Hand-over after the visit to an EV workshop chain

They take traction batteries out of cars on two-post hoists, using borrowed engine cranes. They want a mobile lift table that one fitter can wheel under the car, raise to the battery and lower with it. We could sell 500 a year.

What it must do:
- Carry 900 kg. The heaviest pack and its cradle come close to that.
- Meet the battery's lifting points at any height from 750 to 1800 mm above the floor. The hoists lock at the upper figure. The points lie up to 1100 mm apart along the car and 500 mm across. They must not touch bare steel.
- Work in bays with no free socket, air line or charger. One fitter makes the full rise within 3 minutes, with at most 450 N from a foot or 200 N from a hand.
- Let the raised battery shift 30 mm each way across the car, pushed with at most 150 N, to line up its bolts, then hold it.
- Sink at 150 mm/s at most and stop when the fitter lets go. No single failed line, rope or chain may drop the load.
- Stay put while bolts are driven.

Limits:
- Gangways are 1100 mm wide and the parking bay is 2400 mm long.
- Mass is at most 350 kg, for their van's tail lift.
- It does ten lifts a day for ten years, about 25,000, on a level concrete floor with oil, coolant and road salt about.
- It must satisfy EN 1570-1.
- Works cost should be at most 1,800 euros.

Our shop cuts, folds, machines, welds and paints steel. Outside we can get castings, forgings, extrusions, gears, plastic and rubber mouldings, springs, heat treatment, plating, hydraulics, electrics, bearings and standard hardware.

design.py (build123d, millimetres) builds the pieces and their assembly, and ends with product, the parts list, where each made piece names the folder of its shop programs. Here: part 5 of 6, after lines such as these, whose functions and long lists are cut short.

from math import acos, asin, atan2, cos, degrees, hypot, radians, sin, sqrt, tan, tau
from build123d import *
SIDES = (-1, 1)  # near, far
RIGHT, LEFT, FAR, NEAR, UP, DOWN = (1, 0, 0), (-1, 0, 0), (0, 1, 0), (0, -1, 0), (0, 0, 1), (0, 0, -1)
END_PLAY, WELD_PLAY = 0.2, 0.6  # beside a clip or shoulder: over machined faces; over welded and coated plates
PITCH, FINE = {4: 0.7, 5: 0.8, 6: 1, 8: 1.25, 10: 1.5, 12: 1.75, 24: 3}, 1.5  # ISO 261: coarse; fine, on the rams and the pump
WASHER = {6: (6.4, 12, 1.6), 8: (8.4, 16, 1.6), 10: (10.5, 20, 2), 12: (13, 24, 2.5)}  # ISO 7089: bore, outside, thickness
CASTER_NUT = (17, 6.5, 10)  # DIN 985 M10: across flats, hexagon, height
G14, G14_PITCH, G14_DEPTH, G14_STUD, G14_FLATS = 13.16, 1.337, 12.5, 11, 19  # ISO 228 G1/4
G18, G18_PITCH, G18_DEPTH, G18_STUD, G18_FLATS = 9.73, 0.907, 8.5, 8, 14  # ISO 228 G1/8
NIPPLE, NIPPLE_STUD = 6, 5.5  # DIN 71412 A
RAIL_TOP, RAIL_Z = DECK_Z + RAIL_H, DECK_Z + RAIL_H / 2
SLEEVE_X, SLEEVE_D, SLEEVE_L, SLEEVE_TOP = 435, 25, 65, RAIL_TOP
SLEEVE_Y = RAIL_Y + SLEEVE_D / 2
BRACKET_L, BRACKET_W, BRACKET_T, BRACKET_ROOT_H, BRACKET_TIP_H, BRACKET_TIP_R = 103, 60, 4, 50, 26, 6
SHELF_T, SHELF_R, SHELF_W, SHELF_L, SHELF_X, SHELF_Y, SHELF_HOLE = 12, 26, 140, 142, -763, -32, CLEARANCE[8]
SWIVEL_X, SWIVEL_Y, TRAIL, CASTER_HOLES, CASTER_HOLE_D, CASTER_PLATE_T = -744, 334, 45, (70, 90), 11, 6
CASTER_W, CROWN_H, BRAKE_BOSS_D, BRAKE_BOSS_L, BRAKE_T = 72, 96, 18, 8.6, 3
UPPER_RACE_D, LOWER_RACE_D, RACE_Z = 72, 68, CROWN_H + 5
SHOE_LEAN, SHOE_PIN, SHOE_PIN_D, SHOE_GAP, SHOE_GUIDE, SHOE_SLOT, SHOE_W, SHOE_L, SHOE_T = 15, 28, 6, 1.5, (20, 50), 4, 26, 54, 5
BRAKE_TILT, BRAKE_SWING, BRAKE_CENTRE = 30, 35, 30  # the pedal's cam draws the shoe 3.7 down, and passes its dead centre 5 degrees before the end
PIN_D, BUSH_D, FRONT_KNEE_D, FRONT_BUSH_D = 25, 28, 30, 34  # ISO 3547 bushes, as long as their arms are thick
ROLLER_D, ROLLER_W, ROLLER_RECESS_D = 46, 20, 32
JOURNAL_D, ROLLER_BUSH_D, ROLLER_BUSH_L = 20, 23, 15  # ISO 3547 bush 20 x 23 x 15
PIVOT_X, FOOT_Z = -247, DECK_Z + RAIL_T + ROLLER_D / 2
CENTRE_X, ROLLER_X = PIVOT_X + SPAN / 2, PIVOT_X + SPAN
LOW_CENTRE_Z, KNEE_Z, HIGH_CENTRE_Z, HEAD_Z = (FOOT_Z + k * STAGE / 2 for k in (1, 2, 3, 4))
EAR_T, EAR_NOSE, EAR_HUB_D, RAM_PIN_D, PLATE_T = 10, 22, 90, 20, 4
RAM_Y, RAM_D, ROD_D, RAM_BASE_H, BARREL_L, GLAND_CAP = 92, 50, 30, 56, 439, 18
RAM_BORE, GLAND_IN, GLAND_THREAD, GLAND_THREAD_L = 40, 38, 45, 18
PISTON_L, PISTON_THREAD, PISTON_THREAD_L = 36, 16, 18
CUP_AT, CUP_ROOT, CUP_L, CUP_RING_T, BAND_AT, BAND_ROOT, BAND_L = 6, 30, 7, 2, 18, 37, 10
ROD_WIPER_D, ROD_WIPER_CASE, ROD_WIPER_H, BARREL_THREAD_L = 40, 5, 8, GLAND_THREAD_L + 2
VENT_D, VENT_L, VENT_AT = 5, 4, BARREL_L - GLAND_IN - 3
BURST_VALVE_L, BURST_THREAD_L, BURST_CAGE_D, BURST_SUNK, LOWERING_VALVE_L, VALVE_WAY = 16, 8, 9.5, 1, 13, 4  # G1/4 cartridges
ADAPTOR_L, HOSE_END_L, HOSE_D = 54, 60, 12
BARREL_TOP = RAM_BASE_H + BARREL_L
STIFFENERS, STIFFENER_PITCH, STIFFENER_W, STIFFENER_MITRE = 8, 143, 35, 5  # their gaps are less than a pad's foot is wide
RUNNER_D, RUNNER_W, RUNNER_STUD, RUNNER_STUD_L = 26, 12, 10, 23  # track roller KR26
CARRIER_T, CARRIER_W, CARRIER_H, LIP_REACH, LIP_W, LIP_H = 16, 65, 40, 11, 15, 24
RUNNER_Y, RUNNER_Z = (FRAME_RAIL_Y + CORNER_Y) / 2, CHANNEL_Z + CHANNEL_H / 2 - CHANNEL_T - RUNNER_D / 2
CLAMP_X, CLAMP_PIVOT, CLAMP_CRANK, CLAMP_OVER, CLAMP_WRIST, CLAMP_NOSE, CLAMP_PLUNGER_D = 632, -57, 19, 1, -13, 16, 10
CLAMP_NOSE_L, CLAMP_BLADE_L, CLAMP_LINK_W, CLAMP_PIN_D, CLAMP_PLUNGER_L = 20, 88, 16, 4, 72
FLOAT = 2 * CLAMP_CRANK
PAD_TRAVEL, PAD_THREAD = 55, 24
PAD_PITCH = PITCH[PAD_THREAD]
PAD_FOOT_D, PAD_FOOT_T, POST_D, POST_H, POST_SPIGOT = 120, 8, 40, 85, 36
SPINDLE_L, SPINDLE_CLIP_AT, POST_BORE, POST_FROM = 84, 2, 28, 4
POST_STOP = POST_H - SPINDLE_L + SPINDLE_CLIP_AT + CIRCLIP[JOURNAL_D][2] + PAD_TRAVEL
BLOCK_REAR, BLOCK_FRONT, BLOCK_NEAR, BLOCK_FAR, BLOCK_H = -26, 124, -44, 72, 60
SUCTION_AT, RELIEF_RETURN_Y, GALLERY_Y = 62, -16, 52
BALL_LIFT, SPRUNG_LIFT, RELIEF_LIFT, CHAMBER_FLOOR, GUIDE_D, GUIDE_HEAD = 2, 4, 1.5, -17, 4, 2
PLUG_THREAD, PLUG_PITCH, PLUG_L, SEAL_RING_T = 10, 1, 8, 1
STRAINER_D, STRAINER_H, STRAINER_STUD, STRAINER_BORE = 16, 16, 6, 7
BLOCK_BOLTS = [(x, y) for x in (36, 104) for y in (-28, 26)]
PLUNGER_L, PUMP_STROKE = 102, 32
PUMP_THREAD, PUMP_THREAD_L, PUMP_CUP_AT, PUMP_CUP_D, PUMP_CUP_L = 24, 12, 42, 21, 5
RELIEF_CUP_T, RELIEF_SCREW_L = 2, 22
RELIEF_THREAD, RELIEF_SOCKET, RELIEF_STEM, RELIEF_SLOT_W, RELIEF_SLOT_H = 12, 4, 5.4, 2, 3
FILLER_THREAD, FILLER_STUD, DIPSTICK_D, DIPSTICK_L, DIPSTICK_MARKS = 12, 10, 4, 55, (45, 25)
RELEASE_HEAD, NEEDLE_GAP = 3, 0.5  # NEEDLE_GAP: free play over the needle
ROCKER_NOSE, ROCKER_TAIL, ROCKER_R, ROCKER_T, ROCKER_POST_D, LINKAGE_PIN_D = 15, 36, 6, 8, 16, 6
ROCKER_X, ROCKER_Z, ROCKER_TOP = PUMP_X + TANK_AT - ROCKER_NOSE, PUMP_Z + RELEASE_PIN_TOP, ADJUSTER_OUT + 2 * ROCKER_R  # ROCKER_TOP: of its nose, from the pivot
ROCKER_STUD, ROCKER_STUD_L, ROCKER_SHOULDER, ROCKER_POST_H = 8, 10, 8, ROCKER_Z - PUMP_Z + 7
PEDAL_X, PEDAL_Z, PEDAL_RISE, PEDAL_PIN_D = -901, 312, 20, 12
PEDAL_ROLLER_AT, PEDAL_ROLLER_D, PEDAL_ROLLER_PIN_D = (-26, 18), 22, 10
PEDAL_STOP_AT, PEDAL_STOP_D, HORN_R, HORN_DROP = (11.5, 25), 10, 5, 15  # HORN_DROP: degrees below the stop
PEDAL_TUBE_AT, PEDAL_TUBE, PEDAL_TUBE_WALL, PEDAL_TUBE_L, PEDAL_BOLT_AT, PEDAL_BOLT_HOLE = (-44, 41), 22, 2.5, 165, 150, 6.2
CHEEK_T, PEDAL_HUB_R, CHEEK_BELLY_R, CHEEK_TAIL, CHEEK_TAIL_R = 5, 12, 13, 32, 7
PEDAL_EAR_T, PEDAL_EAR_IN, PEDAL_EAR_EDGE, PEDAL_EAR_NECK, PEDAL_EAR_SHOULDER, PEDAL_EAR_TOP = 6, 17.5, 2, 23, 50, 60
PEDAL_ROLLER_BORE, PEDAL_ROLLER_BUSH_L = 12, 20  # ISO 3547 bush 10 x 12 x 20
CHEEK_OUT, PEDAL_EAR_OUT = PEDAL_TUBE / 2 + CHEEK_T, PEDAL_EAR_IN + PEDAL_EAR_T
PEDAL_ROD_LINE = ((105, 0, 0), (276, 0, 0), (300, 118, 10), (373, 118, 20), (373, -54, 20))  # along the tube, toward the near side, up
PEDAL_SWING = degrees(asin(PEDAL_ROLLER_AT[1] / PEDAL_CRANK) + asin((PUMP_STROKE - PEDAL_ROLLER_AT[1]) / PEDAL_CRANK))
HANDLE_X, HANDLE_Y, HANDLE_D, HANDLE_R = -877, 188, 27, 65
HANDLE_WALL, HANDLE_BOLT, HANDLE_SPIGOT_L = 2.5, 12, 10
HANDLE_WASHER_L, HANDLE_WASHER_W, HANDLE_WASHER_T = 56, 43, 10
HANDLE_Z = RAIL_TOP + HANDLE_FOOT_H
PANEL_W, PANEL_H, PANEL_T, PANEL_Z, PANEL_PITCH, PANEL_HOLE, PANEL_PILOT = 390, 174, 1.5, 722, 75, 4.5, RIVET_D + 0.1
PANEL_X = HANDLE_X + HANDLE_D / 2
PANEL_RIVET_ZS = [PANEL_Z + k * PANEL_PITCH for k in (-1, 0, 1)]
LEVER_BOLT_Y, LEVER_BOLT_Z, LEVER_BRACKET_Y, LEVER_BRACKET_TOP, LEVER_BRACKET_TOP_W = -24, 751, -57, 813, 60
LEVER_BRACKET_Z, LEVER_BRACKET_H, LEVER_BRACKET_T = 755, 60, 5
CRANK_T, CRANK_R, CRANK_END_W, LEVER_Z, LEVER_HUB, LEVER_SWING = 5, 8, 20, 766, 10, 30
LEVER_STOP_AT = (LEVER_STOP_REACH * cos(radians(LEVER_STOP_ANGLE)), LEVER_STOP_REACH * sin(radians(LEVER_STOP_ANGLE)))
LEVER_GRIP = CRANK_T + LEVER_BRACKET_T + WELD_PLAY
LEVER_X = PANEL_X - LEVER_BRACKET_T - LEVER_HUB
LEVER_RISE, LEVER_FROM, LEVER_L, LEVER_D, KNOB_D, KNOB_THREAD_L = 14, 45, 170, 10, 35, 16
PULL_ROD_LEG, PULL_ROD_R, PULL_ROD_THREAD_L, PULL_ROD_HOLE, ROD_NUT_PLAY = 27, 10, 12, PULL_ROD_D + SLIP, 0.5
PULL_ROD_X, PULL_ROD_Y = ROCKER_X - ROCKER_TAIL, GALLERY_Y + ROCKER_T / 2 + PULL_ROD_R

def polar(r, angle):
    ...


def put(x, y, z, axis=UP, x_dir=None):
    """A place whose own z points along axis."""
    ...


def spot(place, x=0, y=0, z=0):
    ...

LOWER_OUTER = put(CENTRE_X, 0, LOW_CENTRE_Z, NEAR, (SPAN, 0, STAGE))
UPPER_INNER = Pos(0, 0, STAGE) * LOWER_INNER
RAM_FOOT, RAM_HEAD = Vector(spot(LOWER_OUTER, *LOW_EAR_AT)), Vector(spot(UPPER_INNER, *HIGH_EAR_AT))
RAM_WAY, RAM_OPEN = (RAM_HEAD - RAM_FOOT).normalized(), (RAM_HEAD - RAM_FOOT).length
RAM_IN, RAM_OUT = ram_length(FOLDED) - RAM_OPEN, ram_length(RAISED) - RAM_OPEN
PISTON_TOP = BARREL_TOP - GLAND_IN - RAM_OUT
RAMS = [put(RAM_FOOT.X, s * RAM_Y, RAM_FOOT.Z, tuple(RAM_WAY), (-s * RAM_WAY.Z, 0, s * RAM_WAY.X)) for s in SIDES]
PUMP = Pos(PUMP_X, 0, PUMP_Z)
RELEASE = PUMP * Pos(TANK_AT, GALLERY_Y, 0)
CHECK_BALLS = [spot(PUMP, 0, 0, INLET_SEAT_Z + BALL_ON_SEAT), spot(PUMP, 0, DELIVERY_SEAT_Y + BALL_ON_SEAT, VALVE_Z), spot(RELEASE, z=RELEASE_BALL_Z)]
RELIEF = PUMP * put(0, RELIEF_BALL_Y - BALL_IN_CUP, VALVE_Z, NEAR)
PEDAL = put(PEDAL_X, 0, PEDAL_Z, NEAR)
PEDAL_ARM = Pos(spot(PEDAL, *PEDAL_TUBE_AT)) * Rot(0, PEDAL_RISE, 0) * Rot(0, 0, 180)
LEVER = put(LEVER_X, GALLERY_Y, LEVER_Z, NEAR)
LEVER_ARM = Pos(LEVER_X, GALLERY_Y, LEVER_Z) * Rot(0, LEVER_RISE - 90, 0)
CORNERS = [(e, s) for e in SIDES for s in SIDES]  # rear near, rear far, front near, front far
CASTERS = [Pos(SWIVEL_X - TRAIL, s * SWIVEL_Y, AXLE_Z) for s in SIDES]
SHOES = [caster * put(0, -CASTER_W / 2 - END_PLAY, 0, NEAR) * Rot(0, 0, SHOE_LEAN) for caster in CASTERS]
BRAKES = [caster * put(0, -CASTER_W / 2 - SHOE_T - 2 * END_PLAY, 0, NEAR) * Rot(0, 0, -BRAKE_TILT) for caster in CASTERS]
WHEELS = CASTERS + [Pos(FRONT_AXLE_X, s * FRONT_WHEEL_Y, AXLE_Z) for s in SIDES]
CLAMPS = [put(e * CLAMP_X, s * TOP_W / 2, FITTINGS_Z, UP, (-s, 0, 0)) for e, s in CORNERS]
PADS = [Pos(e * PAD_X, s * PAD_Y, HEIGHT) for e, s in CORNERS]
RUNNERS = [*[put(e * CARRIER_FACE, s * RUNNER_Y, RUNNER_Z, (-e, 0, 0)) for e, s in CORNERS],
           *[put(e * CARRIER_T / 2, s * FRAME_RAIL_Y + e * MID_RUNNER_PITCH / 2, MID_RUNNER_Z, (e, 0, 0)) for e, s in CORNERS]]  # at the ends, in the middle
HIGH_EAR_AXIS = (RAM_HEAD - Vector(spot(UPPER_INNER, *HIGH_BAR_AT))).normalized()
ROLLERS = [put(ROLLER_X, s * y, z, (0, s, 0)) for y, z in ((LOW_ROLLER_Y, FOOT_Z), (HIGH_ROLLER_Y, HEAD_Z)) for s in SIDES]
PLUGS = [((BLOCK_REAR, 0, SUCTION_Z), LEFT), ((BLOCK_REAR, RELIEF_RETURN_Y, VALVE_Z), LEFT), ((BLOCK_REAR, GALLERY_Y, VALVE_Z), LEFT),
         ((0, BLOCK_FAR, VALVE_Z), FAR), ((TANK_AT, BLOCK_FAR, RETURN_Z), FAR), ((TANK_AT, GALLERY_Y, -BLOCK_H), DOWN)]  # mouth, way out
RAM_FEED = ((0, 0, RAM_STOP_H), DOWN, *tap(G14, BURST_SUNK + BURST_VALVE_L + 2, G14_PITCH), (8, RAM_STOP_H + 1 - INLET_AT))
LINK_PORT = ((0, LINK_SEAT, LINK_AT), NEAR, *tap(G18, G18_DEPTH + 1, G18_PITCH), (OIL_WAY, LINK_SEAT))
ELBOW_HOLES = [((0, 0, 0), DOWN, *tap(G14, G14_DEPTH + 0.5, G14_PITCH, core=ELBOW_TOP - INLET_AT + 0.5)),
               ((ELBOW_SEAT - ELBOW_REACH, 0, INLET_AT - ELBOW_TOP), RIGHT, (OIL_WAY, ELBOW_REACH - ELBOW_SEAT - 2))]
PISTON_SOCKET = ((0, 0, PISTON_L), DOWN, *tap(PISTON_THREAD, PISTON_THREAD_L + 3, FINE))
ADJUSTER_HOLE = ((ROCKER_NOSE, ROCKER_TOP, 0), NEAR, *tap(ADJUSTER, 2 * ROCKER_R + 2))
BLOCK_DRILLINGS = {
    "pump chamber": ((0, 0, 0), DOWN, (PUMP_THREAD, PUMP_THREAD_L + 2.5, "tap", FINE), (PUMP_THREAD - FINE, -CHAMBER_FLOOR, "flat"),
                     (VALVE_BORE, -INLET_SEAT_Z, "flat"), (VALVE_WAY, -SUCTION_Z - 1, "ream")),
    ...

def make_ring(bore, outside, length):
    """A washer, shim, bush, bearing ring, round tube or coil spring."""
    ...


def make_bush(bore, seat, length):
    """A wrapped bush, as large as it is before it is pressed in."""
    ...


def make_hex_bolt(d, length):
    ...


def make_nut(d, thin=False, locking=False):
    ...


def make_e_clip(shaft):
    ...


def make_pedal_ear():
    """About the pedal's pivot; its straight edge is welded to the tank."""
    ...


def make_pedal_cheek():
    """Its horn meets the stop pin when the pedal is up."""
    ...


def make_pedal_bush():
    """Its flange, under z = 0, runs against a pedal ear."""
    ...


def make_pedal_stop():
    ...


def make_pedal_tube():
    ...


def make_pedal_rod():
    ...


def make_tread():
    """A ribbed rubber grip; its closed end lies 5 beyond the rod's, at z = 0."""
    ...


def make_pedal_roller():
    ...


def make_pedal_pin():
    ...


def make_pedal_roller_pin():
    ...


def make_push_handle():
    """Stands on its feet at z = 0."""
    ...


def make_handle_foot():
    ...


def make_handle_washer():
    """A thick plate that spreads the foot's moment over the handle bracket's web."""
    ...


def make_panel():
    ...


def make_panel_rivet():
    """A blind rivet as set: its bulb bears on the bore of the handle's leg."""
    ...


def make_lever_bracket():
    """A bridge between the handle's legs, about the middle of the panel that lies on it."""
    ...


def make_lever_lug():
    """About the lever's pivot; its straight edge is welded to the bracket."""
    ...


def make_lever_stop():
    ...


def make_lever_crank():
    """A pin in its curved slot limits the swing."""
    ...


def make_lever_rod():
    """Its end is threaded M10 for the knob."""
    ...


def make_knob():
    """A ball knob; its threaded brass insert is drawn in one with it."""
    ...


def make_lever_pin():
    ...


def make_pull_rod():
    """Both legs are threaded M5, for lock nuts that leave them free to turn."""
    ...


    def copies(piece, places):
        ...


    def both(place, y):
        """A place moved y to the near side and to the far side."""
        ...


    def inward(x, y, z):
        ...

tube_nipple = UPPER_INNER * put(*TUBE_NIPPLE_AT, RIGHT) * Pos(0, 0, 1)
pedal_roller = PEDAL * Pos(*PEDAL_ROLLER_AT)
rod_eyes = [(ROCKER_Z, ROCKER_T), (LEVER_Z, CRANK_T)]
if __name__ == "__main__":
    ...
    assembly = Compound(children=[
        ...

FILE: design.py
        *copies(make_e_clip(LINKAGE_PIN_D), [put(ROCKER_X, GALLERY_Y - ROCKER_POST_D / 2 - END_PLAY, ROCKER_Z, NEAR, DOWN), put(LEVER_X, GALLERY_Y + CRANK_T / 2 - LEVER_GRIP, LEVER_Z, NEAR, DOWN)]),  # Linkage clip
        *copies(make_ring(*WASHER[8]), [PUMP * put(x, y, -BLOCK_H - SHELF_T, DOWN) for x, y in BLOCK_BOLTS]),  # Pump washer
        *copies(make_hex_bolt(8, 25), [PUMP * put(x, y, -BLOCK_H - SHELF_T - WASHER[8][2], DOWN) for x, y in BLOCK_BOLTS]),  # Pump bolt

        *copies(make_pedal_ear(), both(PEDAL, PEDAL_EAR_IN + PEDAL_EAR_T / 2)),  # Pedal ear
        PEDAL * Pos(*PEDAL_STOP_AT, -PEDAL_EAR_OUT) * make_pedal_stop(),  # Pedal stop-1
        *copies(make_pedal_cheek(), both(PEDAL, (PEDAL_TUBE + CHEEK_T) / 2)),  # Pedal cheek
        *copies(make_pedal_bush(), inward(PEDAL_X, CHEEK_OUT, PEDAL_Z)),  # Pedal bush
        PEDAL_ARM * put(0, 0, 0, RIGHT) * make_pedal_tube(),  # Pedal tube-1
        PEDAL_ARM * make_pedal_rod(),  # Pedal rod-1
        PEDAL_ARM * put(*PEDAL_ROD_LINE[-1], FAR) * make_tread(),  # Pedal tread-1
        PEDAL_ARM * put(PEDAL_BOLT_AT, PEDAL_TUBE / 2, 0, FAR) * make_hex_bolt(6, 30),  # Pedal bolt-1
        PEDAL_ARM * put(PEDAL_BOLT_AT, -PEDAL_TUBE / 2, 0, NEAR) * make_nut(6, locking=True),  # Pedal nut-1
        PEDAL * put(0, 0, PEDAL_EAR_OUT, DOWN) * make_pedal_pin(),  # Pedal pin-1
        PEDAL * put(0, 0, -PEDAL_EAR_OUT - WELD_PLAY, DOWN) * make_e_clip(PEDAL_PIN_D),  # Pedal clip-1
        pedal_roller * make_pedal_roller(),  # Pedal roller-1
        pedal_roller * Pos(0, 0, -PEDAL_ROLLER_BUSH_L / 2) * make_bush(PEDAL_ROLLER_PIN_D, PEDAL_ROLLER_BORE, PEDAL_ROLLER_BUSH_L),  # Pedal roller bush-1
        pedal_roller * put(0, 0, CHEEK_OUT, DOWN) * make_pedal_roller_pin(),  # Pedal roller pin-1
        pedal_roller * put(0, 0, -CHEEK_OUT - WELD_PLAY, DOWN) * make_e_clip(PEDAL_ROLLER_PIN_D),  # Pedal roller clip-1

        put(HANDLE_X, 0, HANDLE_Z) * make_push_handle(),  # Push handle-1
        *copies(make_handle_foot(), both(put(HANDLE_X, 0, RAIL_TOP), HANDLE_Y)),  # Handle foot
        *copies(make_handle_washer(), both(put(HANDLE_X, 0, RAIL_TOP - BRACKET_T, DOWN), HANDLE_Y)),  # Handle washer
        *copies(make_hex_bolt(HANDLE_BOLT, 30), both(put(HANDLE_X, 0, RAIL_TOP - BRACKET_T - HANDLE_WASHER_T, DOWN), HANDLE_Y)),  # Handle bolt
        put(PANEL_X, 0, PANEL_Z, RIGHT) * make_panel(),  # Panel-1
        *copies(make_panel_rivet(), [put(PANEL_X + PANEL_T, s * HANDLE_Y, z, RIGHT) for s in SIDES for z in PANEL_RIVET_ZS]),  # Panel rivet
        put(PANEL_X, 0, PANEL_Z, RIGHT) * make_lever_bracket(),  # Lever bracket-1
        LEVER * Pos(0, 0, LEVER_GRIP / 2) * make_lever_lug(),  # Lever lug-1
        put(PANEL_X + PANEL_T, LEVER_BOLT_Y, LEVER_BOLT_Z, RIGHT) * make_hex_bolt(8, 20),  # Bracket bolt-1
        put(PANEL_X - LEVER_BRACKET_T, LEVER_BOLT_Y, LEVER_BOLT_Z, LEFT) * make_nut(8, locking=True),  # Bracket nut-1
        LEVER * Pos(*LEVER_STOP_AT, -CRANK_T / 2) * make_lever_stop(),  # Lever stop-1
        LEVER * make_lever_crank(),  # Lever crank-1
        LEVER * Pos(0, 0, -CRANK_T / 2) * make_lever_pin(),  # Lever pin-1
        LEVER_ARM * Pos(0, 0, LEVER_FROM) * make_lever_rod(),  # Lever rod-1
        LEVER_ARM * Pos(0, 0, LEVER_L) * make_knob(),  # Knob-1
        put(PULL_ROD_X, PULL_ROD_Y, ROCKER_Z) * make_pull_rod(),  # Pull rod-1
        *copies(make_nut(5, locking=True), [put(PULL_ROD_X, GALLERY_Y - t / 2 - ROD_NUT_PLAY, z, NEAR) for z, t in rod_eyes]),  # Rod nut
    ])

    def each(piece, *numbers):
        """The names of copies: each("Shim", 1, 2), or each("Shim", range(8)) for the first eight."""
        return [f"{piece}-{n}" for part in numbers for n in ([k + 1 for k in part] if isinstance(part, range) else [part])]

    def made(material, finish, *names, **more):
        return {name: {"folder": name.lower().replace(" ", "_"), "material": material, "finish": finish, **more} for name in names}

    def bought(name, finish="zinc steel", material="steel", **more):
        return {"bought": name, "finish": finish, "material": material, **more}

    def catalogue(sizes, **more):
        return {name: {"bought": size, **more} for size, names in sizes.items() for name in names}

    def thread(male, d, pitch, start, end):
        """Between two heights on the piece's axis, or two points."""
        start, end = ([*p] if isinstance(p, tuple) else [0, 0, p] for p in (start, end))
        return {"male": male, "d": d, "pitch": pitch, "from": start, "to": end}

    def threads_of(*drillings):
        return [thread(False, d, how[1], at, tuple(Vector(at) + Vector(way) * depth)) for at, way, (d, depth, *how), *_ in drillings if "tap" in how]

    def joined(how, copy, *others):
        return [[other, copy, how] for other in others]

    def joint(name, kind, on, at, axis, **more):
        """Each body has the name of the joint that moves it."""
        return {"name": name, "type": kind, "on": on, "moves": name, "at": list(at), "axis": list(axis), **more}

    def step(what, way=None, travel=60, **more):
        return {"put": [what] if isinstance(what, str) else what, **({"from": list(way), "travel": travel} if way else {}), **more}

    def sides(piece, first=1, travel=60, way=1):
        """A near and a far copy, each from its own side; with way = -1, from the middle."""
        return [step(f"{piece}-{first + k}", (0, s * way, 0), travel) for k, s in enumerate(SIDES)]

    def group(name, *steps):
        return {"group": name, "steps": list(steps)}

    S235, S355, C45, CRMO, FREE_CUTTING = "mild steel S235", "structural steel S355", "steel C45", "alloy steel 42CrMo4", "free-cutting steel 11SMnPb30"
    GREY, BLUE, ZINC, RED = "#383c44 paint", "#1c2f96 paint", "zinc steel", "#b01e28 plastic"
    WHEEL, CASTER = "wheel 150 x 50, polyurethane on cast iron, 500 kg", "swivel caster bracket for wheel 150 x 50, 500 kg, with side brake"
    CLAMP, RUNNER = "push-pull toggle clamp, nose M16 x 1.5, stroke 38", "stud-type track roller KR26"
    FOUR, TWO = (1, 2, 3, 4), (1, 2)

    pieces = {
        **made(S355, GREY, "Near rail", "Far rail", "Rear beam", "Front beam", "Keel", "Base cross tube", "Handle bracket", "Pump shelf", "Shelf gusset",
               "Frame rail", "Far frame rail", "Frame end", "Frame cross tube", "Track", "Keeper", "Runner lug", "Top", "Top channel", "Top stiffener", "Top bridge",
               "Tank tube", "Tank flange", "Pedal tube", "Pedal cheek", "Pedal ear", "Pedal stop", "Push handle"),
        **made(S235, GREY, "Clip post", "Pivot lug", "Base boss", "Prop lug", "Prop sleeve", "Fork plate", "Stop post",
               "Rear corner block", "Front corner block", "Corner cap", "Block cap", "Frame boss", "Roller carrier", "Clamp bracket",
               "Tank cap", "Handle foot", "Panel", "Lever bracket", "Lever lug", "Lever stop"),
        **made(S355, BLUE, "Lower outer arm", "Lower inner arm", "Upper outer arm", "Upper inner arm", "Arm doubler", "Lower ram bar", "Upper ram bar",
               "Lower ram ear", "Upper ram ear", "Lower axle", "Upper axle", "Cross tube", "Rear knee tube", "Front knee tube", "Lower tie tube", "Upper tie tube"),
        **made(S355, BLUE, "Near ram base", "Far ram base", threads=threads_of(LINK_PORT, RAM_FEED)),
        **made(S355, BLUE, "Inlet elbow", threads=threads_of(*ELBOW_HOLES)),
        **made(S235, BLUE, "Brace plate", "Rest plate", "Jig plug"),
        **made(CRMO, BLUE, "Centre pin", "Centre shaft"),
        **made(CRMO, ZINC, "Rear knee shaft", "Front knee shaft", "Pivot pin", "Lower ram pin", "Upper ram pin", "Pedal pin", "Pedal roller pin"),
        **made(C45, ZINC, "Prop pin", "Roller", "Pedal roller"),
        **made(S355, ZINC, "Handle washer", "Lever rod", "Pull rod"),
        **made(S235, ZINC, "Toe guard", "Pad foot", "Pad plate", "Lever crank", "Link pipe"),
        **made(S235, ZINC, "Rocker", threads=threads_of(ADJUSTER_HOLE)),
        **made(FREE_CUTTING, ZINC, "Axle bush", "Seal ring", "Spring seat", "Rocker pin", "Lever pin"),
        **made(C45, "steel", "Release pin", "Release needle"),
        **made(CRMO, "steel", "Relief cup"),
        **made(FREE_CUTTING, "steel", "Ball stop", "Spring guide"),
        **made(CRMO, "chrome", "Pedal rod"),
        **made("spring steel", ZINC, "Pedal spring", "Release spring"),
        **made("spring steel", "steel", "Valve spring", "Relief spring"),
        **made("rubber NBR", "black rubber", "Mat", "Pad rubber"),
        **made(S355, BLUE, "Barrel", threads=[thread(False, GLAND_THREAD, FINE, BARREL_L, BARREL_L - BARREL_THREAD_L)]),
        **made("ductile iron", BLUE, "Gland", threads=[thread(True, GLAND_THREAD, FINE, -2 * FINE, -GLAND_THREAD_L)]),
        **made(C45, "chrome", "Piston rod", threads=[thread(True, PISTON_THREAD, FINE, -2 * FINE, -PISTON_THREAD_L)]),
        **made("ductile iron", "steel", "Piston", threads=threads_of(PISTON_SOCKET)),
        **made(S355, ZINC, "Pad post", threads=[thread(False, PAD_THREAD, PAD_PITCH, POST_H, POST_STOP)]),
        **made(C45, ZINC, "Pad spindle", threads=[thread(True, PAD_THREAD, PAD_PITCH, -2 * PAD_PITCH, SPINDLE_CLIP_AT + 4 - SPINDLE_L)]),
        **made(S355, GREY, "Valve block", threads=threads_of(*BLOCK_DRILLINGS.values())),
        **made(C45, "blackened steel", "Pump barrel", threads=[thread(True, PUMP_THREAD, FINE, SEAL_RING_T - 2 * FINE, -PUMP_THREAD_L)]),
        **made(C45, "chrome", "Plunger"),
        **made(FREE_CUTTING, "steel", "Relief screw", threads=[thread(True, RELIEF_THREAD, FINE, 0, RELIEF_SCREW_L)]),
        **made(FREE_CUTTING, ZINC, "Rocker post", threads=[thread(True, ROCKER_STUD, PITCH[ROCKER_STUD], -2 * PITCH[ROCKER_STUD], -ROCKER_STUD_L)]),
        **catalogue({"BEARING 6203": ["Bearing outer ring", "Bearing inner ring"], "BALL 6.35": ["Check ball"], "BALL 4.5": ["Relief ball"],
                     "ORING 5x1.8": ["Release O-ring"], "ORING 70x3": ["Tank O-ring"]}),
        **catalogue({
            "ISO4017 M12x100": ["Caster axle bolt"], "ISO4017 M12x90": ["Front axle bolt"], "ISO4017 M12x30": ["Handle bolt"], "ISO4017 M10x25": ["Caster bolt"],
            "ISO4017 M8x25": ["Pump bolt"], "ISO4017 M8x20": ["Bracket bolt"], "ISO4017 M6x30": ["Pedal bolt"],
            "ISO7045 M6x16": ["Grab screw"], "ISO7045 M5x10": ["Clip screw"], "ISO10642 M10x20": ["Pad screw"], "ISO4762 M8x20": ["Tank screw", "Carrier screw"],
            "ISO7040 M12": ["Axle nut", "Knee nut"], "ISO7040 M8": ["Bracket nut"], "ISO7040 M6": ["Grab nut", "Pedal nut"], "ISO7040 M5": ["Rod nut"],
            "ISO4026 M4x20": ["Adjusting screw"], "ISO4032 M4": ["Adjusting nut"],
            "ISO4035 M8": ["Post nut"], "ISO4035 M10x1": ["Runner nut"], "ISO4035 M16x1.5": ["Clamp nut"], "DIN1587 M12x1.5": ["Relief cap nut"],
            "ISO7089 M12": ["Brake washer"], "ISO7089 M10": ["Caster washer"], "ISO7089 M8": ["Pump washer"],
            "DIN6799 5": ["Linkage clip"], "DIN6799 8": ["Pedal roller clip"], "DIN6799 9": ["Pedal clip"],
        }, finish=ZINC),
        "Wheel centre": bought(WHEEL, "black paint", "cast iron"),
        "Tyre": bought(WHEEL, "black rubber", "rubber PU"),
        **{name: bought(CASTER) for name in ("Caster plate", "Caster fork", "Brake shoe", "Brake pedal")},
        **{name: bought(CLAMP) for name in ("Clamp lever", "Clamp link", "Clamp plunger")},
        "Clamp body": bought(CLAMP, threads=[thread(True, CLAMP_NOSE, FINE, (0, 0, 0), (0, CLAMP_NOSE_L, 0))]),
        "Clamp grip": bought(CLAMP, RED, "PVC"),
        "Clamp tip": bought(CLAMP, "black rubber", "rubber"),
        "Runner stud": bought(RUNNER, "steel", threads=[thread(True, RUNNER_STUD, 1, -CARRIER_T, -RUNNER_STUD_L)]),
        "Runner ring": bought(RUNNER, "steel"),
        "Grab handle": bought("bow handle, 150 between holes", "chrome"),
        **{name: bought(f"PTFE-lined wrapped bronze bush ISO 3547 {size}", "bronze", "phosphor bronze") for size, names in {
            "30 x 34 x 30": ["Gland bush", "Front knee bush"], "25 x 28 x 15": ["Arm bush", "Ram eye bush"], "25 x 28 x 30": ["Long arm bush"], "20 x 23 x 20": ["Rod eye bush"],
            "20 x 23 x 15": ["Roller bush"], "12 x 14 x 7, flanged": ["Pedal bush"], "10 x 12 x 20": ["Pedal roller bush"]}.items() for name in names},
        "Ram breather": bought("sintered bronze breather plug M5", "bronze", "sintered bronze", threads=[thread(True, VENT_D, PITCH[VENT_D], 0, -VENT_L)]),
        **{name: bought("shim ring DIN 988 25 x 35 x 1.8", "steel") for name in ("Shim", "End shim", "Pivot shim")},
        "Front knee shim": bought("shim ring DIN 988 30 x 42 x 1.8", "steel"),
        "Spring pin": bought("slotted spring pin ISO 8752 8 x 36", "blackened steel", "spring steel"),
        "Lower ram washer": bought("support ring DIN 988 20 x 28 x 2"),
        "Ram washer": bought("pin washer DIN 1440 20 x 32 x 4"),
        "Caster nut": bought("low lock nut DIN 985 M10", threads=[thread(False, 10, PITCH[10], 0, CASTER_NUT[2])]),
        "Panel rivet": bought("steel blind rivet ISO 15979 4 x 8", set=True),
        "Knee washer": bought("large washer ISO 7093 M12"),
        "Carrier washer": bought("thick clamping washer DIN 6340 8.4 x 23 x 4"),
        **{name: bought(f"circlip DIN 471 {shaft}", "blackened steel", "spring steel", flexible=True) for name, shaft in (
            ("Centre circlip", PIN_D), ("Piston circlip", CUP_ROOT), ("Roller circlip", JOURNAL_D), ("Pad circlip", JOURNAL_D))},
        **{name: bought(f"circlip DIN 471 {RAM_PIN_D}", ZINC, "spring steel", flexible=True) for name in ("Lower ram circlip", "Upper ram circlip")},
        "Grease nipple": bought("grease nipple DIN 71412 A M6", threads=[thread(True, NIPPLE, PITCH[NIPPLE], 0, -NIPPLE_STUD)]),
        "Rod wiper": bought("steel-cased wiper 30 x 40 x 5/8", "black rubber", "rubber PU"),
        "Piston seal": bought("piston U-cup seal 40 x 30 x 7, 400 bar", "blue plastic", "rubber PU"),
        "Wear ring": bought("split guide ring 40 x 37 x 10", "black plastic", "acetal (POM)", flexible=True),
        "Plunger seal": bought("rod U-cup seal 15 x 21 x 5, 400 bar", "blue plastic", "rubber PU"),
        "Plunger wiper": bought("steel-cased wiper 15 x 21 x 3/4", "black rubber", "rubber PU"),
        "Link fitting": bought("stud coupling ISO 8434-1, G1/8 with ED seal to tube 8, 315 bar", threads=[thread(True, G18, G18_PITCH, 0, -G18_STUD)]),
        "Lowering valve": bought("screw-in compensated flow control cartridge G1/4, 3 l/min, free the other way, 315 bar", "steel", threads=[thread(True, G14, G14_PITCH, 0, LOWERING_VALVE_L)]),
        "Burst valve": bought("screw-in hose burst valve G1/4, shuts tight at 4 l/min, 350 bar", "steel", threads=[thread(True, G14, G14_PITCH, BURST_THREAD_L, 0)]),
        "Inlet burst valve": bought("screw-in hose burst valve G1/4, shuts tight at 4.5 l/min, 350 bar", "steel", threads=[thread(True, G14, G14_PITCH, BURST_THREAD_L, 0)]),
        "Inlet adaptor": bought("cartridge sleeve G1/4 male to female with ED seal, 400 bar",
                                threads=[thread(True, G14, G14_PITCH, 0, -G14_STUD), thread(False, G14, G14_PITCH, ADAPTOR_L, ADAPTOR_L - G14_DEPTH - BURST_VALVE_L)]),
        "Hose end": bought("hose end DN6 with G1/4 swivel stud and ED seal, 400 bar", threads=[thread(True, G14, G14_PITCH, 0, -G14_STUD)]),
        "Hose clip": bought("cushioned P clip DIN 3016, 12 x 12"),
        "Filler plug": bought("breather filler plug M12 x 1.5 with dipstick", threads=[thread(True, FILLER_THREAD, FINE, 0, -FILLER_STUD)]),
        "Plug": bought("screw plug DIN 908 M10 x 1", threads=[thread(True, PLUG_THREAD, PLUG_PITCH, 0, -PLUG_L)]),
        **{name: bought(f"copper sealing washer DIN 7603 {size}", "copper", "copper") for name, size in (("Plug washer", "10 x 14"), ("Cap washer", "12 x 17"), ("Barrel washer", "24 x 29"))},
        "Strainer": bought("screw-in gauze strainer M10 x 1, 16 x 20", "brass", "brass", threads=[thread(True, PLUG_THREAD, PLUG_PITCH, 0, -STRAINER_STUD)]),
        "Pedal tread": bought("ribbed rubber grip 16 x 110", "black rubber", "rubber"),
        "Knob": bought("ball knob 35 with brass insert M10", RED, "bakelite", threads=[thread(False, LEVER_D, PITCH[LEVER_D], -KNOB_THREAD_L, 0)]),
    }

    # Ram pins, linkage pins, shims, washers and clips are free to turn; each is listed with one of its frames
    bodies = {
        "base": [],
        "lower outer": [*each("Lower outer arm", 1, 2), "Lower ram bar-1", *each("Lower ram ear", *FOUR), *each("Jig plug", 1, 2), *each("Long arm bush", 1, 2), *each("Front knee bush", 1, 2),
                        *each("Shim", 1, 2), *each("End shim", 1, 2), *each("Centre pin", 1, 2), *each("Centre circlip", 1, 2), *each("Grease nipple", 1, 2),
                        *each("Lower ram pin", 1, 2), *each("Lower ram washer", *FOUR), *each("Lower ram circlip", *FOUR), "Hose clip-2", "Clip screw-2"],
        "lower inner": [*each("Lower inner arm", 1, 2), "Lower axle-1", "Rear knee tube-1", "Lower tie tube-1", "Brace plate-1", *each("Arm bush", 1, 2), "Rear knee shaft-1",
                        "Spring pin-5", *each("Shim", 5, 6), *each("End shim", 4, 5), *each("Knee washer", 1, 2), *each("Knee nut", 1, 2), *each("Grease nipple", 3, 4)],
        "upper outer": [*each("Upper outer arm", 1, 2), "Upper axle-1", "Rest plate-1", "Centre shaft-1", *each("Arm bush", 3, 4), *each("Shim", 3, 4), "End shim-3", "Centre circlip-3"],
        "upper inner": [*each("Upper inner arm", 1, 2), *each("Arm doubler", 1, 2), "Upper ram bar-1", *each("Upper ram ear", *FOUR), *each("Jig plug", 3, 4),
                        "Cross tube-1", "Front knee tube-1", "Upper tie tube-1", *each("Long arm bush", 3, 4, 5, 6), "Front knee shaft-1",
                        "Spring pin-6", *each("Front knee shim", *FOUR), *each("Knee washer", 3, 4), *each("Knee nut", 3, 4), *each("Grease nipple", 5, 6, 7),
                        *each("Upper ram pin", 1, 2), *each("Ram washer", *FOUR), *each("Upper ram circlip", *FOUR)],
        "barrels": ["Near ram base-1", "Far ram base-1", *each("Barrel", 1, 2), *each("Gland", 1, 2), *each("Gland bush", 1, 2), *each("Rod wiper", 1, 2), *each("Link fitting", 1, 2),
                    *each("Ram eye bush", *FOUR), *each("Ram breather", 1, 2), "Link pipe-1", "Inlet elbow-1", "Inlet adaptor-1", "Inlet burst valve-1", *each("Burst valve", 1, 2), "Hose end-2"],
        "upper frame": ["Frame rail-1", "Far frame rail-1", *each("Frame end", 1, 2), "Frame cross tube-1", *each("Rear corner block", 1, 2), *each("Front corner block", 1, 2),
                        *each("Frame boss", 1, 2), *each("Pivot lug", 3, 4), *each("Pivot pin", 3, 4), *each("Spring pin", 3, 4), *each("Pivot shim", 5, 6, 7, 8), *each("Track", 1, 2), *each("Keeper", 1, 2),
                        *each("Corner cap", *FOUR), *each("Block cap", *FOUR), *each("Roller carrier", *FOUR), *each("Runner lug", 1, 2),
                        *[name for piece in ("Carrier washer", "Carrier screw", "Runner stud", "Runner nut") for name in each(piece, range(8))]],

        "top": ["Top-1", *each("Top channel", 1, 2), *each("Top stiffener", range(STIFFENERS)), *each("Top bridge", 1, 2), "Mat-1", *each("Grab screw", range(8)), *each("Grab nut", range(8)),
                *[name for piece in ("Grab handle", "Clamp bracket", "Clamp body", "Clamp nut", "Pad foot", "Pad post") for name in each(piece, *FOUR)]],
        "pedal": [*each("Pedal cheek", 1, 2), *each("Pedal bush", 1, 2), "Pedal tube-1", "Pedal rod-1", "Pedal tread-1", "Pedal bolt-1", "Pedal nut-1", "Pedal roller pin-1", "Pedal roller clip-1"],
        "pedal roller": ["Pedal roller-1", "Pedal roller bush-1"],
        "plunger": ["Plunger-1", "Spring seat-1"],
        "inlet ball": ["Check ball-1"],
        "delivery ball": ["Check ball-2"],
        "release ball": ["Check ball-3", "Release needle-1"],
        "relief valve": ["Relief cup-1", "Relief ball-1"],
        "release pin": ["Release pin-1", "Release O-ring-1"],
        "release lever": ["Lever crank-1", "Lever rod-1", "Knob-1"],
        "pull rod": ["Pull rod-1", *each("Rod nut", 1, 2)],
        "rocker": ["Rocker-1", "Adjusting screw-1", "Adjusting nut-1"],
    }

    clamps_open = {f"clamp {n}": 180 for n in FOUR}
    joints = [
        joint("lower outer", "hinge", "base", (PIVOT_X, 0, FOOT_Z), NEAR),
        joint("lower inner", "hinge", "lower outer", (CENTRE_X, 0, LOW_CENTRE_Z), FAR),
        joint("upper outer", "hinge", "lower inner", (PIVOT_X, 0, KNEE_Z), NEAR),
        joint("upper inner", "hinge", "lower outer", (ROLLER_X, 0, KNEE_Z), FAR),
        joint("upper frame", "hinge", "upper inner", (PIVOT_X, 0, HEAD_Z), NEAR),
        joint("barrels", "hinge", "lower outer", RAM_FOOT, NEAR),
        joint("ram 1", "slide", "barrels", spot(RAMS[0], z=PISTON_TOP), RAM_WAY, range=[RAM_IN, RAM_OUT]),
        joint("ram 2", "slide", "barrels", spot(RAMS[1], z=PISTON_TOP), RAM_WAY),
        # All four clamps hold the top, two against two; one is named
        joint("top", "slide", "upper frame", (0, 0, RUNNER_Z), FAR, range=[-FLOAT, FLOAT], after=clamps_open, holds_by=["Clamp tip-1", "Rear corner block-1"]),
        joint("pedal", "hinge", "base", spot(PEDAL), NEAR, range=[0, PEDAL_SWING]),
        joint("pedal roller", "hinge", "pedal", spot(pedal_roller), NEAR),
        joint("plunger", "slide", "base", spot(PUMP, z=PUMP_CUP_AT), UP, range=[-PUMP_STROKE, 0]),
        joint("inlet ball", "slide", "base", CHECK_BALLS[0], UP, range=[0, BALL_LIFT], holds_by="load"),
        joint("delivery ball", "slide", "base", CHECK_BALLS[1], FAR, range=[0, SPRUNG_LIFT], holds_by="load"),
        joint("relief valve", "slide", "base", spot(RELIEF), NEAR, range=[0, RELIEF_LIFT], holds_by="load"),
        joint("release lever", "hinge", "base", spot(LEVER), FAR, range=[0, LEVER_SWING], holds_by="hand"),
        joint("pull rod", "hinge", "release lever", (PULL_ROD_X, GALLERY_Y, LEVER_Z), FAR),
        joint("rocker", "hinge", "base", (ROCKER_X, GALLERY_Y, ROCKER_Z), FAR),
        joint("release pin", "slide", "base", spot(RELEASE), UP, range=[-NEEDLE_GAP - SPRUNG_LIFT, 0]),
        joint("release ball", "slide", "base", CHECK_BALLS[2], UP, range=[-SPRUNG_LIFT, 0]),
    ]
    # Rollers and stops bear on both sides of the machine; those of one side are named
    loops = [
        {"between": ["upper outer", "upper inner"], "at": [CENTRE_X, 0, HIGH_CENTRE_Z], "axis": FAR},
        {"between": ["base", "roller 1"], "type": "slot", "at": spot(ROLLERS[0], z=ROLLER_W / 2), "axis": FAR, "along": RIGHT},
        {"between": ["upper frame", "roller 3"], "type": "slot", "at": spot(ROLLERS[2], z=ROLLER_W / 2), "axis": FAR, "along": RIGHT},
        {"between": ["rocker", "pull rod"], "at": [PULL_ROD_X, GALLERY_Y, ROCKER_Z], "axis": FAR},
    ]
    stops = [
        {"joint": "ram 1", "at": RAM_OUT, "between": ["Piston-1", "Gland-1"]},
        {"joint": "ram 1", "at": RAM_IN, "between": ["Frame rail-1", "Stop post-1"]},
        {"joint": "top", "at": FLOAT, "between": ["Clamp bracket-1", "Rear corner block-1"]},
        {"joint": "top", "at": -FLOAT, "between": ["Clamp bracket-2", "Rear corner block-2"]},
        {"joint": "inlet ball", "at": BALL_LIFT, "between": ["Check ball-1", "Ball stop-1"]},
        {"joint": "delivery ball", "at": SPRUNG_LIFT, "between": ["Check ball-2", "Spring guide-1"]},
        {"joint": "relief valve", "at": RELIEF_LIFT, "between": ["Relief cup-1", "Relief screw-1"]},
        {"joint": "pedal", "at": 0, "between": ["Pedal cheek-1", "Pedal stop-1"]},
        {"joint": "plunger", "at": -PUMP_STROKE, "between": ["Spring seat-1", "Pump barrel-1"]},
        *[{"joint": "release lever", "at": at, "between": ["Lever crank-1", "Lever stop-1"]} for at in (0, LEVER_SWING)],
    ]
    couples = []
    pinned = zip([*each("Base boss", 1, 2), *each("Frame boss", 1, 2), "Rear knee tube-1", "Front knee tube-1"], [*each("Pivot pin", *FOUR), "Rear knee shaft-1", "Front knee shaft-1"])
    joins = [
        *joined("weld", "Rear beam-1", "Handle bracket-1", "Handle bracket-2", *each("Stop post", 1, 2), "Pump shelf-1", *each("Shelf gusset", 1, 2)),  # all welds are MAG
        *joined("weld", "Pump shelf-1", *each("Shelf gusset", 1, 2)),
        *joined("weld", "Front beam-1", *each("Fork plate", *FOUR), *each("Stop post", 3, 4)),
        *joined("weld", "Base cross tube-1", *each("Pivot lug", 1, 2), "Clip post-1"),
        *joined("weld", "Frame cross tube-1", *each("Pivot lug", 3, 4)),
        *joined("weld", "Lower ram bar-1", *each("Lower ram ear", *FOUR)),  # fillets of 6 on both faces
        *joined("weld", "Upper ram bar-1", *each("Upper ram ear", *FOUR), *each("Arm doubler", 1, 2)),  # in bevels, from the middle: no seam lies between an ear and a doubler
        *joined("weld", "Near ram base-1", "Barrel-1", "Inlet elbow-1"),
        *joined("weld", "Far ram base-1", "Barrel-2"),
        *joined("press", "Near ram base-1", *each("Ram eye bush", 1, 2)),
        *joined("press", "Far ram base-1", *each("Ram eye bush", 3, 4)),
        *joined("weld", "Top-1", *each("Top channel", 1, 2), *each("Top stiffener", range(STIFFENERS)), *each("Clamp bracket", *FOUR)),  # the top's own four corner seams are welded too
        *joined("glue", "Top-1", "Mat-1"),
        *joined("weld", "Tank tube-1", "Tank flange-1", "Tank cap-1", *each("Pedal ear", 1, 2)),
        *joined("weld", "Pedal tube-1", *each("Pedal cheek", 1, 2)),
        *joined("weld", "Push handle-1", *each("Handle foot", 1, 2), "Lever bracket-1"),
        *joined("weld", "Lever lug-1", "Lever bracket-1", "Lever stop-1"),  # on the side away from the crank
        *joined("stake", "Push handle-1", *each("Panel rivet", range(6))),  # each is upset by drawing its mandrel
        *joined("weld", "Lever crank-1", "Lever rod-1"),
        *joined("crimp", "Link pipe-1", *each("Link fitting", 1, 2)),  # by cutting rings under nuts that can be undone
        *joined("press", "Upper outer arm-1", "Centre shaft-1"),
        *joined("snap", "Centre shaft-1", "Centre circlip-3"),
        *[[f"Spring pin-{n}", seat, "press"] for n, seats in enumerate(pinned, 1) for seat in seats],
        *joined("press", "Pump barrel-1", "Plunger wiper-1"),
        *joined("weld", "Pedal stop-1", *each("Pedal ear", 1, 2)),
        *joined("press", "Pedal roller-1", "Pedal roller bush-1"),
        *joined("press", "Pedal rod-1", "Pedal tread-1"),
    ]

    for n, s, rail, frame_rail in zip(TWO, SIDES, ("Near rail-1", "Far rail-1"), ("Frame rail-1", "Far frame rail-1")):
        joins += [
            *joined("weld", rail, "Rear beam-1", "Front beam-1", "Base cross tube-1", f"Keel-{n}", f"Base boss-{n}", f"Prop sleeve-{n}", *each("Prop lug", range(4 * n - 4, 4 * n)), *each("Stop post", n, n + 2)),
            *joined("weld", f"Keel-{n}", "Rear beam-1", "Front beam-1"),
            *joined("weld", f"Lower outer arm-{n}", "Lower ram bar-1", f"Jig plug-{n}"),
            *joined("weld", f"Lower inner arm-{n}", "Lower axle-1", "Rear knee tube-1", "Lower tie tube-1", "Brace plate-1"),
            *joined("weld", f"Upper outer arm-{n}", "Upper axle-1", "Rest plate-1"),
            *joined("weld", f"Upper inner arm-{n}", f"Arm doubler-{n}", "Cross tube-1", "Front knee tube-1", "Upper tie tube-1", f"Jig plug-{n + 2}"),
            *joined("weld", frame_rail, *each("Frame end", 1, 2), "Frame cross tube-1", *[f"{piece}-{n}" for piece in ("Rear corner block", "Front corner block", "Frame boss", "Track", "Keeper")]),
            *joined("weld", frame_rail, *each("Corner cap", n, n + 2), f"Runner lug-{n}"),
            *joined("weld", f"Top bridge-{n}", *each("Top stiffener", STIFFENERS // 2, STIFFENERS // 2 + 1)),
            *joined("weld", f"Rear corner block-{n}", f"Corner cap-{n}", f"Block cap-{n}"),
            *joined("weld", f"Front corner block-{n}", f"Corner cap-{n + 2}", f"Block cap-{n + 2}"),
            *joined("weld", f"Top channel-{n}", *each("Clamp bracket", 2 * n - 1, 2 * n)),
            *joined("press", f"Lower outer arm-{n}", f"Long arm bush-{n}", f"Front knee bush-{n}", f"Centre pin-{n}"),
            *joined("press", f"Lower inner arm-{n}", f"Arm bush-{n}"),
            *joined("press", f"Upper outer arm-{n}", f"Arm bush-{n + 2}"),
            *joined("press", f"Upper inner arm-{n}", *each("Long arm bush", n + 2, n + 4)),
            *joined("press", f"Gland-{n}", f"Gland bush-{n}", f"Rod wiper-{n}"),
            [f"Pedal bush-{n}", f"Pedal cheek-{n}", "press"],
            [f"Rod eye bush-{n}", f"Piston rod-{n}", "press"],
            [f"Centre circlip-{n}", f"Centre pin-{n}", "snap"],
            *joined("snap", f"Piston-{n}", f"Wear ring-{n}", f"Piston circlip-{n}"),
            *joined("snap", f"Lower ram pin-{n}", *each("Lower ram circlip", 2 * n - 1, 2 * n)),
            *joined("snap", f"Upper ram pin-{n}", *each("Upper ram circlip", 2 * n - 1, 2 * n)),
        ]
        bodies |= {
            f"ram {n}": [f"{piece}-{n}" for piece in ("Piston rod", "Rod eye bush", "Piston", "Piston seal", "Seal ring", "Piston circlip", "Wear ring")],
            f"swivel {n}": [*[f"{piece}-{n}" for piece in ("Caster fork", "Caster axle bolt", "Brake washer", "Axle nut")],
                            *[name for piece in ("Toe guard", "Axle bush", "Bearing inner ring") for name in each(piece, 2 * n - 1, 2 * n)]],
            f"brake {n}": [f"Brake pedal-{n}"],
            f"brake shoe {n}": [f"Brake shoe-{n}"],
            f"prop pin {n}": [f"Prop pin-{n}"],
        }
        shoe_way, cam_way = polar(1, 90 + SHOE_LEAN), polar(1, SHOE_LEAN - BRAKE_CENTRE)
        joints += [
            joint(f"swivel {n}", "hinge", "base", spot(CASTERS[n - 1], TRAIL, 0, RACE_Z), UP),
            joint(f"brake {n}", "hinge", f"swivel {n}", spot(BRAKES[n - 1]), NEAR, range=[0, BRAKE_SWING], holds_by=[f"Brake pedal-{n}", f"Caster fork-{n}"]),  # by its cam, past centre
            joint(f"brake shoe {n}", "slide", f"swivel {n}", spot(SHOES[n - 1]), (shoe_way[0], 0, shoe_way[1])),
            joint(f"prop pin {n}", "slide", "base", (SLEEVE_X, s * SLEEVE_Y, SLEEVE_TOP), UP, range=[0, 100], comes_out=True),
        ]
        loops += [
            {"between": ["upper inner", f"ram {n}"], "at": spot(RAMS[n - 1], z=RAM_OPEN), "axis": FAR},
            {"between": [f"brake {n}", f"brake shoe {n}"], "type": "slot", "at": spot(SHOES[n - 1], 0, SHOE_PIN, 1.5 * BRAKE_T), "axis": FAR, "along": [cam_way[0], 0, cam_way[1]]},
        ]

    for n, (e, s) in zip(FOUR, CORNERS):
        pair, clamp = (2 * n - 1, 2 * n), CLAMPS[n - 1]
        joins += [
            *joined("press", f"Wheel centre-{n}", *each("Bearing outer ring", *pair)),
            [*each("Toe guard", *pair), "weld"],
            [f"Roller bush-{n}", f"Roller-{n}", "press"],
            [f"Pad post-{n}", f"Pad foot-{n}", "weld"],
            [f"Pad foot-{n}", "Mat-1", "rests"],  # the pads stand loose, where the load needs them
            [f"Pad rubber-{n}", f"Pad plate-{n}", "glue"],
        ]
        axle = "lower inner" if n in TWO else "upper outer"
        bodies[axle].append(f"Roller circlip-{n}")
        bodies |= {
            f"wheel {n}": [f"Wheel centre-{n}", f"Tyre-{n}", *each("Bearing outer ring", *pair)],
            f"roller {n}": [f"Roller-{n}", f"Roller bush-{n}"],
            **{f"runner {k}": [f"Runner ring-{k}"] for k in (n, n + 4)},
            f"clamp {n}": [f"Clamp lever-{n}", f"Clamp grip-{n}"],
            f"clamp link {n}": [f"Clamp link-{n}"],
            f"clamp plunger {n}": [f"Clamp plunger-{n}", f"Clamp tip-{n}"],
            f"pad {n}": [f"{piece}-{n}" for piece in ("Pad spindle", "Pad circlip", "Pad plate", "Pad screw", "Pad rubber")],
        }
        joints += [
            joint(f"wheel {n}", "hinge", f"swivel {n}" if n in TWO else "base", spot(WHEELS[n - 1]), FAR),
            joint(f"roller {n}", "hinge", axle, spot(ROLLERS[n - 1], z=ROLLER_W / 2), FAR),
            *[joint(f"runner {k}", "hinge", "upper frame", spot(RUNNERS[k - 1], z=RUNNER_W / 2), RIGHT) for k in (n, n + 4)],
            joint(f"clamp {n}", "hinge", "top", spot(clamp, 0, CLAMP_PIVOT), (s, 0, 0), range=[0, 180], holds_by=[f"Clamp lever-{n}", f"Clamp body-{n}"]),  # shut, by its link past centre
            joint(f"clamp link {n}", "hinge", f"clamp {n}", spot(clamp, 0, CLAMP_PIVOT + CLAMP_CRANK, CLAMP_OVER), RIGHT),
            joint(f"clamp plunger {n}", "slide", "top", spot(clamp), (0, s, 0)),
            joint(f"pad {n}", "screw", "top", spot(PADS[n - 1], z=POST_H), UP, pitch=PAD_PITCH, range=[0, 360 * PAD_TRAVEL / PAD_PITCH]),
        ]
        loops.append({"between": [f"clamp link {n}", f"clamp plunger {n}"], "at": spot(clamp, 0, CLAMP_WRIST), "axis": RIGHT})
        couples += [{"follows": f"runner {k}", "drive": "top", "between": [f"Runner ring-{k}", track], "friction": True}
                    for k, track in ((n, f"Top channel-{(e + 3) // 2}"), (n + 4, f"Top bridge-{(s + 3) // 2}"))]

    def rail_steps(n, s, rail):
        return [step(rail), step(f"Base boss-{n}", (0, -s, 0)), step(each("Prop lug", 4 * n - 3, 4 * n - 1), DOWN), step(each("Prop lug", 4 * n - 2, 4 * n), UP),
                step(f"Keel-{n}", DOWN), step(f"Prop sleeve-{n}", (0, s, 0))]

    def wheel_steps(n):
        near, far = 2 * n - 1, 2 * n
        return [
            group(f"toe guard {n}", step(f"Toe guard-{near}"), step(f"Toe guard-{far}", FAR)),
            group(f"wheel {n}", step([f"Wheel centre-{n}", f"Tyre-{n}"]),
                  step([f"Bearing outer ring-{near}", f"Bearing inner ring-{near}"], NEAR), step([f"Bearing outer ring-{far}", f"Bearing inner ring-{far}"], FAR),
                  *sides("Axle bush", near), step(f"@toe guard {n}", DOWN, 120)),
            step(f"@wheel {n}", DOWN, 120),
        ]

    def ram_steps(n, base):
        way = tuple(RAM_WAY)
        back = tuple(-RAM_WAY)
        return [
            group(f"rod {n}", step(f"Gland-{n}"), step(f"Gland bush-{n}", way), step(f"Rod wiper-{n}", way), step(f"Piston rod-{n}", way, 120), step(f"Rod eye bush-{n}", NEAR), step(f"Piston-{n}", back),
                  *[step(f"{piece}-{n}", back) for piece in ("Wear ring", "Piston seal", "Seal ring", "Piston circlip")]),
            group(f"ram {n}", step(base), step(f"Barrel-{n}", way), *([step("Inlet elbow-1", (RAM_WAY.Z, 0, -RAM_WAY.X))] if n == 1 else []),
                  *sides("Ram eye bush", 2 * n - 1), step(f"Burst valve-{n}", way, BARREL_TOP), step(f"@rod {n}", way, 120), step([f"Link fitting-{n}", f"Ram breather-{n}"], (0, -SIDES[n - 1], 0))),
        ]

    def pad_steps(n):
        return [
            group(f"pad {n}", step(f"Pad foot-{n}"), step(f"Pad post-{n}", UP), step(f"Pad spindle-{n}", UP, 100), step(f"Pad circlip-{n}", DOWN),
                  step(f"Pad plate-{n}", UP), step(f"Pad screw-{n}", UP), step(f"Pad rubber-{n}", UP)),
            step(f"@pad {n}", UP),
        ]

    def grab_steps(n, s):
        screws = range(n - 1, 8, 2)
        return [step(each("Grab handle", n, n + 2), (0, s, 0)), step(each("Grab screw", screws), (0, s, 0)), step(each("Grab nut", screws), (0, -s, 0), 30)]

    def clamp_steps(n, s):
        return [step([f"Clamp {part}-{n}" for part in ("body", "lever", "grip", "link", "plunger", "tip")], (0, s, 0), 120), step(f"Clamp nut-{n}", (0, -s, 0), 90)]

    def runner_steps(n, e):
        return [step([f"Runner stud-{n}", f"Runner ring-{n}"], (e, 0, 0)), step(f"Runner nut-{n}", (-e, 0, 0))]

    def plug_steps(n):
        return [step(f"Plug washer-{n}", PLUGS[n - 1][1]), step(f"Plug-{n}", PLUGS[n - 1][1])]

    ear_pairs = ((1, 4), (2, 3))  # the outer ears are welded before the inner ones stand in the torch's way

    # Each weldment is reamed and coated before its bushes, rollers and bought parts go on.
    # Thread locker goes on pistons, glands, valve cartridges, knob, and the screws of pump, tank, handle, carriers, pads and hose clips. Neither is a step
    order = [
        group("near rail", *rail_steps(1, -1, "Near rail-1")),
        group("far rail", *rail_steps(2, 1, "Far rail-1")),
        group("base cross tube", step("Base cross tube-1"), step(each("Pivot lug", 1, 2), RIGHT), step("Clip post-1", DOWN)),
        step(["Rear beam-1", "Front beam-1"]), step(["@near rail", "@far rail"], UP, 150), step("@base cross tube", UP, 100),
        step(each("Stop post", *FOUR), UP), step(each("Fork plate", *FOUR), DOWN), step(each("Handle bracket", 1, 2), LEFT), step("Pump shelf-1", DOWN), step(each("Shelf gusset", 1, 2), DOWN),
        *[step([f"{piece}-{n}" for piece in ("Caster plate", "Caster fork", "Brake shoe", "Brake pedal")], DOWN) for n in TWO],
        step(each("Caster washer", range(8)), UP), step(each("Caster bolt", range(8)), UP), step(each("Caster nut", range(8)), DOWN, 12),
        *[s for n in FOUR for s in wheel_steps(n)],
        step(each("Brake washer", 1, 2), NEAR), step(each("Caster axle bolt", 1, 2), NEAR, 120), step(each("Axle nut", 1, 2), FAR, 30),
        *sides("Front axle bolt", travel=110), *sides("Axle nut", 3, 30, -1),

        *[group(f"roller {n}", step(f"Roller-{n}"), step(f"Roller bush-{n}", FAR)) for n in FOUR],
        group("lower inner", step("Lower inner arm-1"), step(["Lower axle-1", "Rear knee tube-1", "Lower tie tube-1", "Brace plate-1"], FAR, 100), step("Lower inner arm-2", FAR, 100),
              *sides("Arm bush"), step("@roller 1", NEAR), step("@roller 2", FAR), *sides("Roller circlip")),
        step("@lower inner", UP, 200, turn={"at": [ROLLER_X, 0, FOOT_Z], "axis": UP, "angle": 80}),
        group("lower outer", step("Lower ram bar-1"), *sides("Lower outer arm"), *[step(each("Lower ram ear", *pair), -LOWER_OUTER.y_axis.direction) for pair in ear_pairs],
              *sides("Jig plug"), *sides("Long arm bush"), *sides("Front knee bush")),
        step("@lower outer", path=[[0, 0, 100], [-700, 0, 0]]),
        step(each("Pivot shim", *FOUR), Vector(UP).rotate(Axis.Y, -20)), *sides("Pivot pin", 1, 90, -1), *[step(f"Spring pin-{n}", path=[[150, 0, 0], [0, -s * 60, 0]]) for n, s in zip(TWO, SIDES)],
        step(each("Shim", 1, 2), UP, 100), *sides("Centre pin"), *sides("End shim", 1, 20, -1), *sides("Centre circlip", 1, 20, -1), *sides("Grease nipple"),
        *[group(f"doubled arm {n}", step(f"Upper inner arm-{n}"), step(f"Arm doubler-{n}", (0, -s, 0))) for n, s in zip(TWO, SIDES)],
        group("upper inner", step("@doubled arm 1"), step(["Upper ram bar-1", "Cross tube-1", "Front knee tube-1", "Upper tie tube-1"], FAR), step("@doubled arm 2", FAR),
              *[step(each("Upper ram ear", *pair), HIGH_EAR_AXIS) for pair in ear_pairs], *sides("Jig plug", 3),
              *sides("Long arm bush", 3), *sides("Long arm bush", 5), step("Grease nipple-7", tube_nipple.z_axis.direction)),
        group("upper outer", step("Upper outer arm-1"), step(["Upper axle-1", "Rest plate-1"], FAR), step("Upper outer arm-2", FAR), *sides("Arm bush", 3),
              step("@roller 3", NEAR), step("@roller 4", FAR), *sides("Roller circlip", 3)),
        group("upper cross", step("@upper inner"), step("@upper outer", UPPER_INNER.x_axis.direction, 600), step(each("Shim", 3, 4), UP, 100),
              step("Centre shaft-1", NEAR, 400), step("End shim-3", FAR), step("Centre circlip-3", FAR)),
        step("@upper cross", UP, 150), step(each("Shim", 5, 6), LEFT), step(each("Front knee shim", 1, 2), RIGHT), step(["Rear knee shaft-1", "Front knee shaft-1"], NEAR, 480),
        step(each("Spring pin", 5, 6), UPPER_INNER.y_axis.direction), *sides("End shim", 4), *sides("Front knee shim", 3),
        *sides("Knee washer"), *sides("Knee washer", 3), *sides("Knee nut"), *sides("Knee nut", 3), *sides("Grease nipple", 3), *sides("Grease nipple", 5),

        *ram_steps(1, "Near ram base-1"), *ram_steps(2, "Far ram base-1"),
        group("rams", step("@ram 1"), step("Inlet adaptor-1", tuple(RAM_WAY)), step("Inlet burst valve-1", tuple(RAM_WAY)), step("Link pipe-1", FAR), step("@ram 2", FAR)),
        step("@rams", tuple(RAM_WAY.rotate(Axis.Y, -6.5)), 1500, turn={"at": list(RAM_FOOT), "axis": NEAR, "angle": 6.5}),
        *sides("Lower ram pin", travel=100), *sides("Lower ram washer", 1, 12), *sides("Lower ram washer", 3, 12), *sides("Lower ram circlip", 1, 10), *sides("Lower ram circlip", 3, 10),
        *sides("Upper ram pin", 1, 68, -1), *sides("Ram washer", 1, 12), *sides("Ram washer", 3, 12), *sides("Upper ram circlip", 1, 10), *sides("Upper ram circlip", 3, 10),
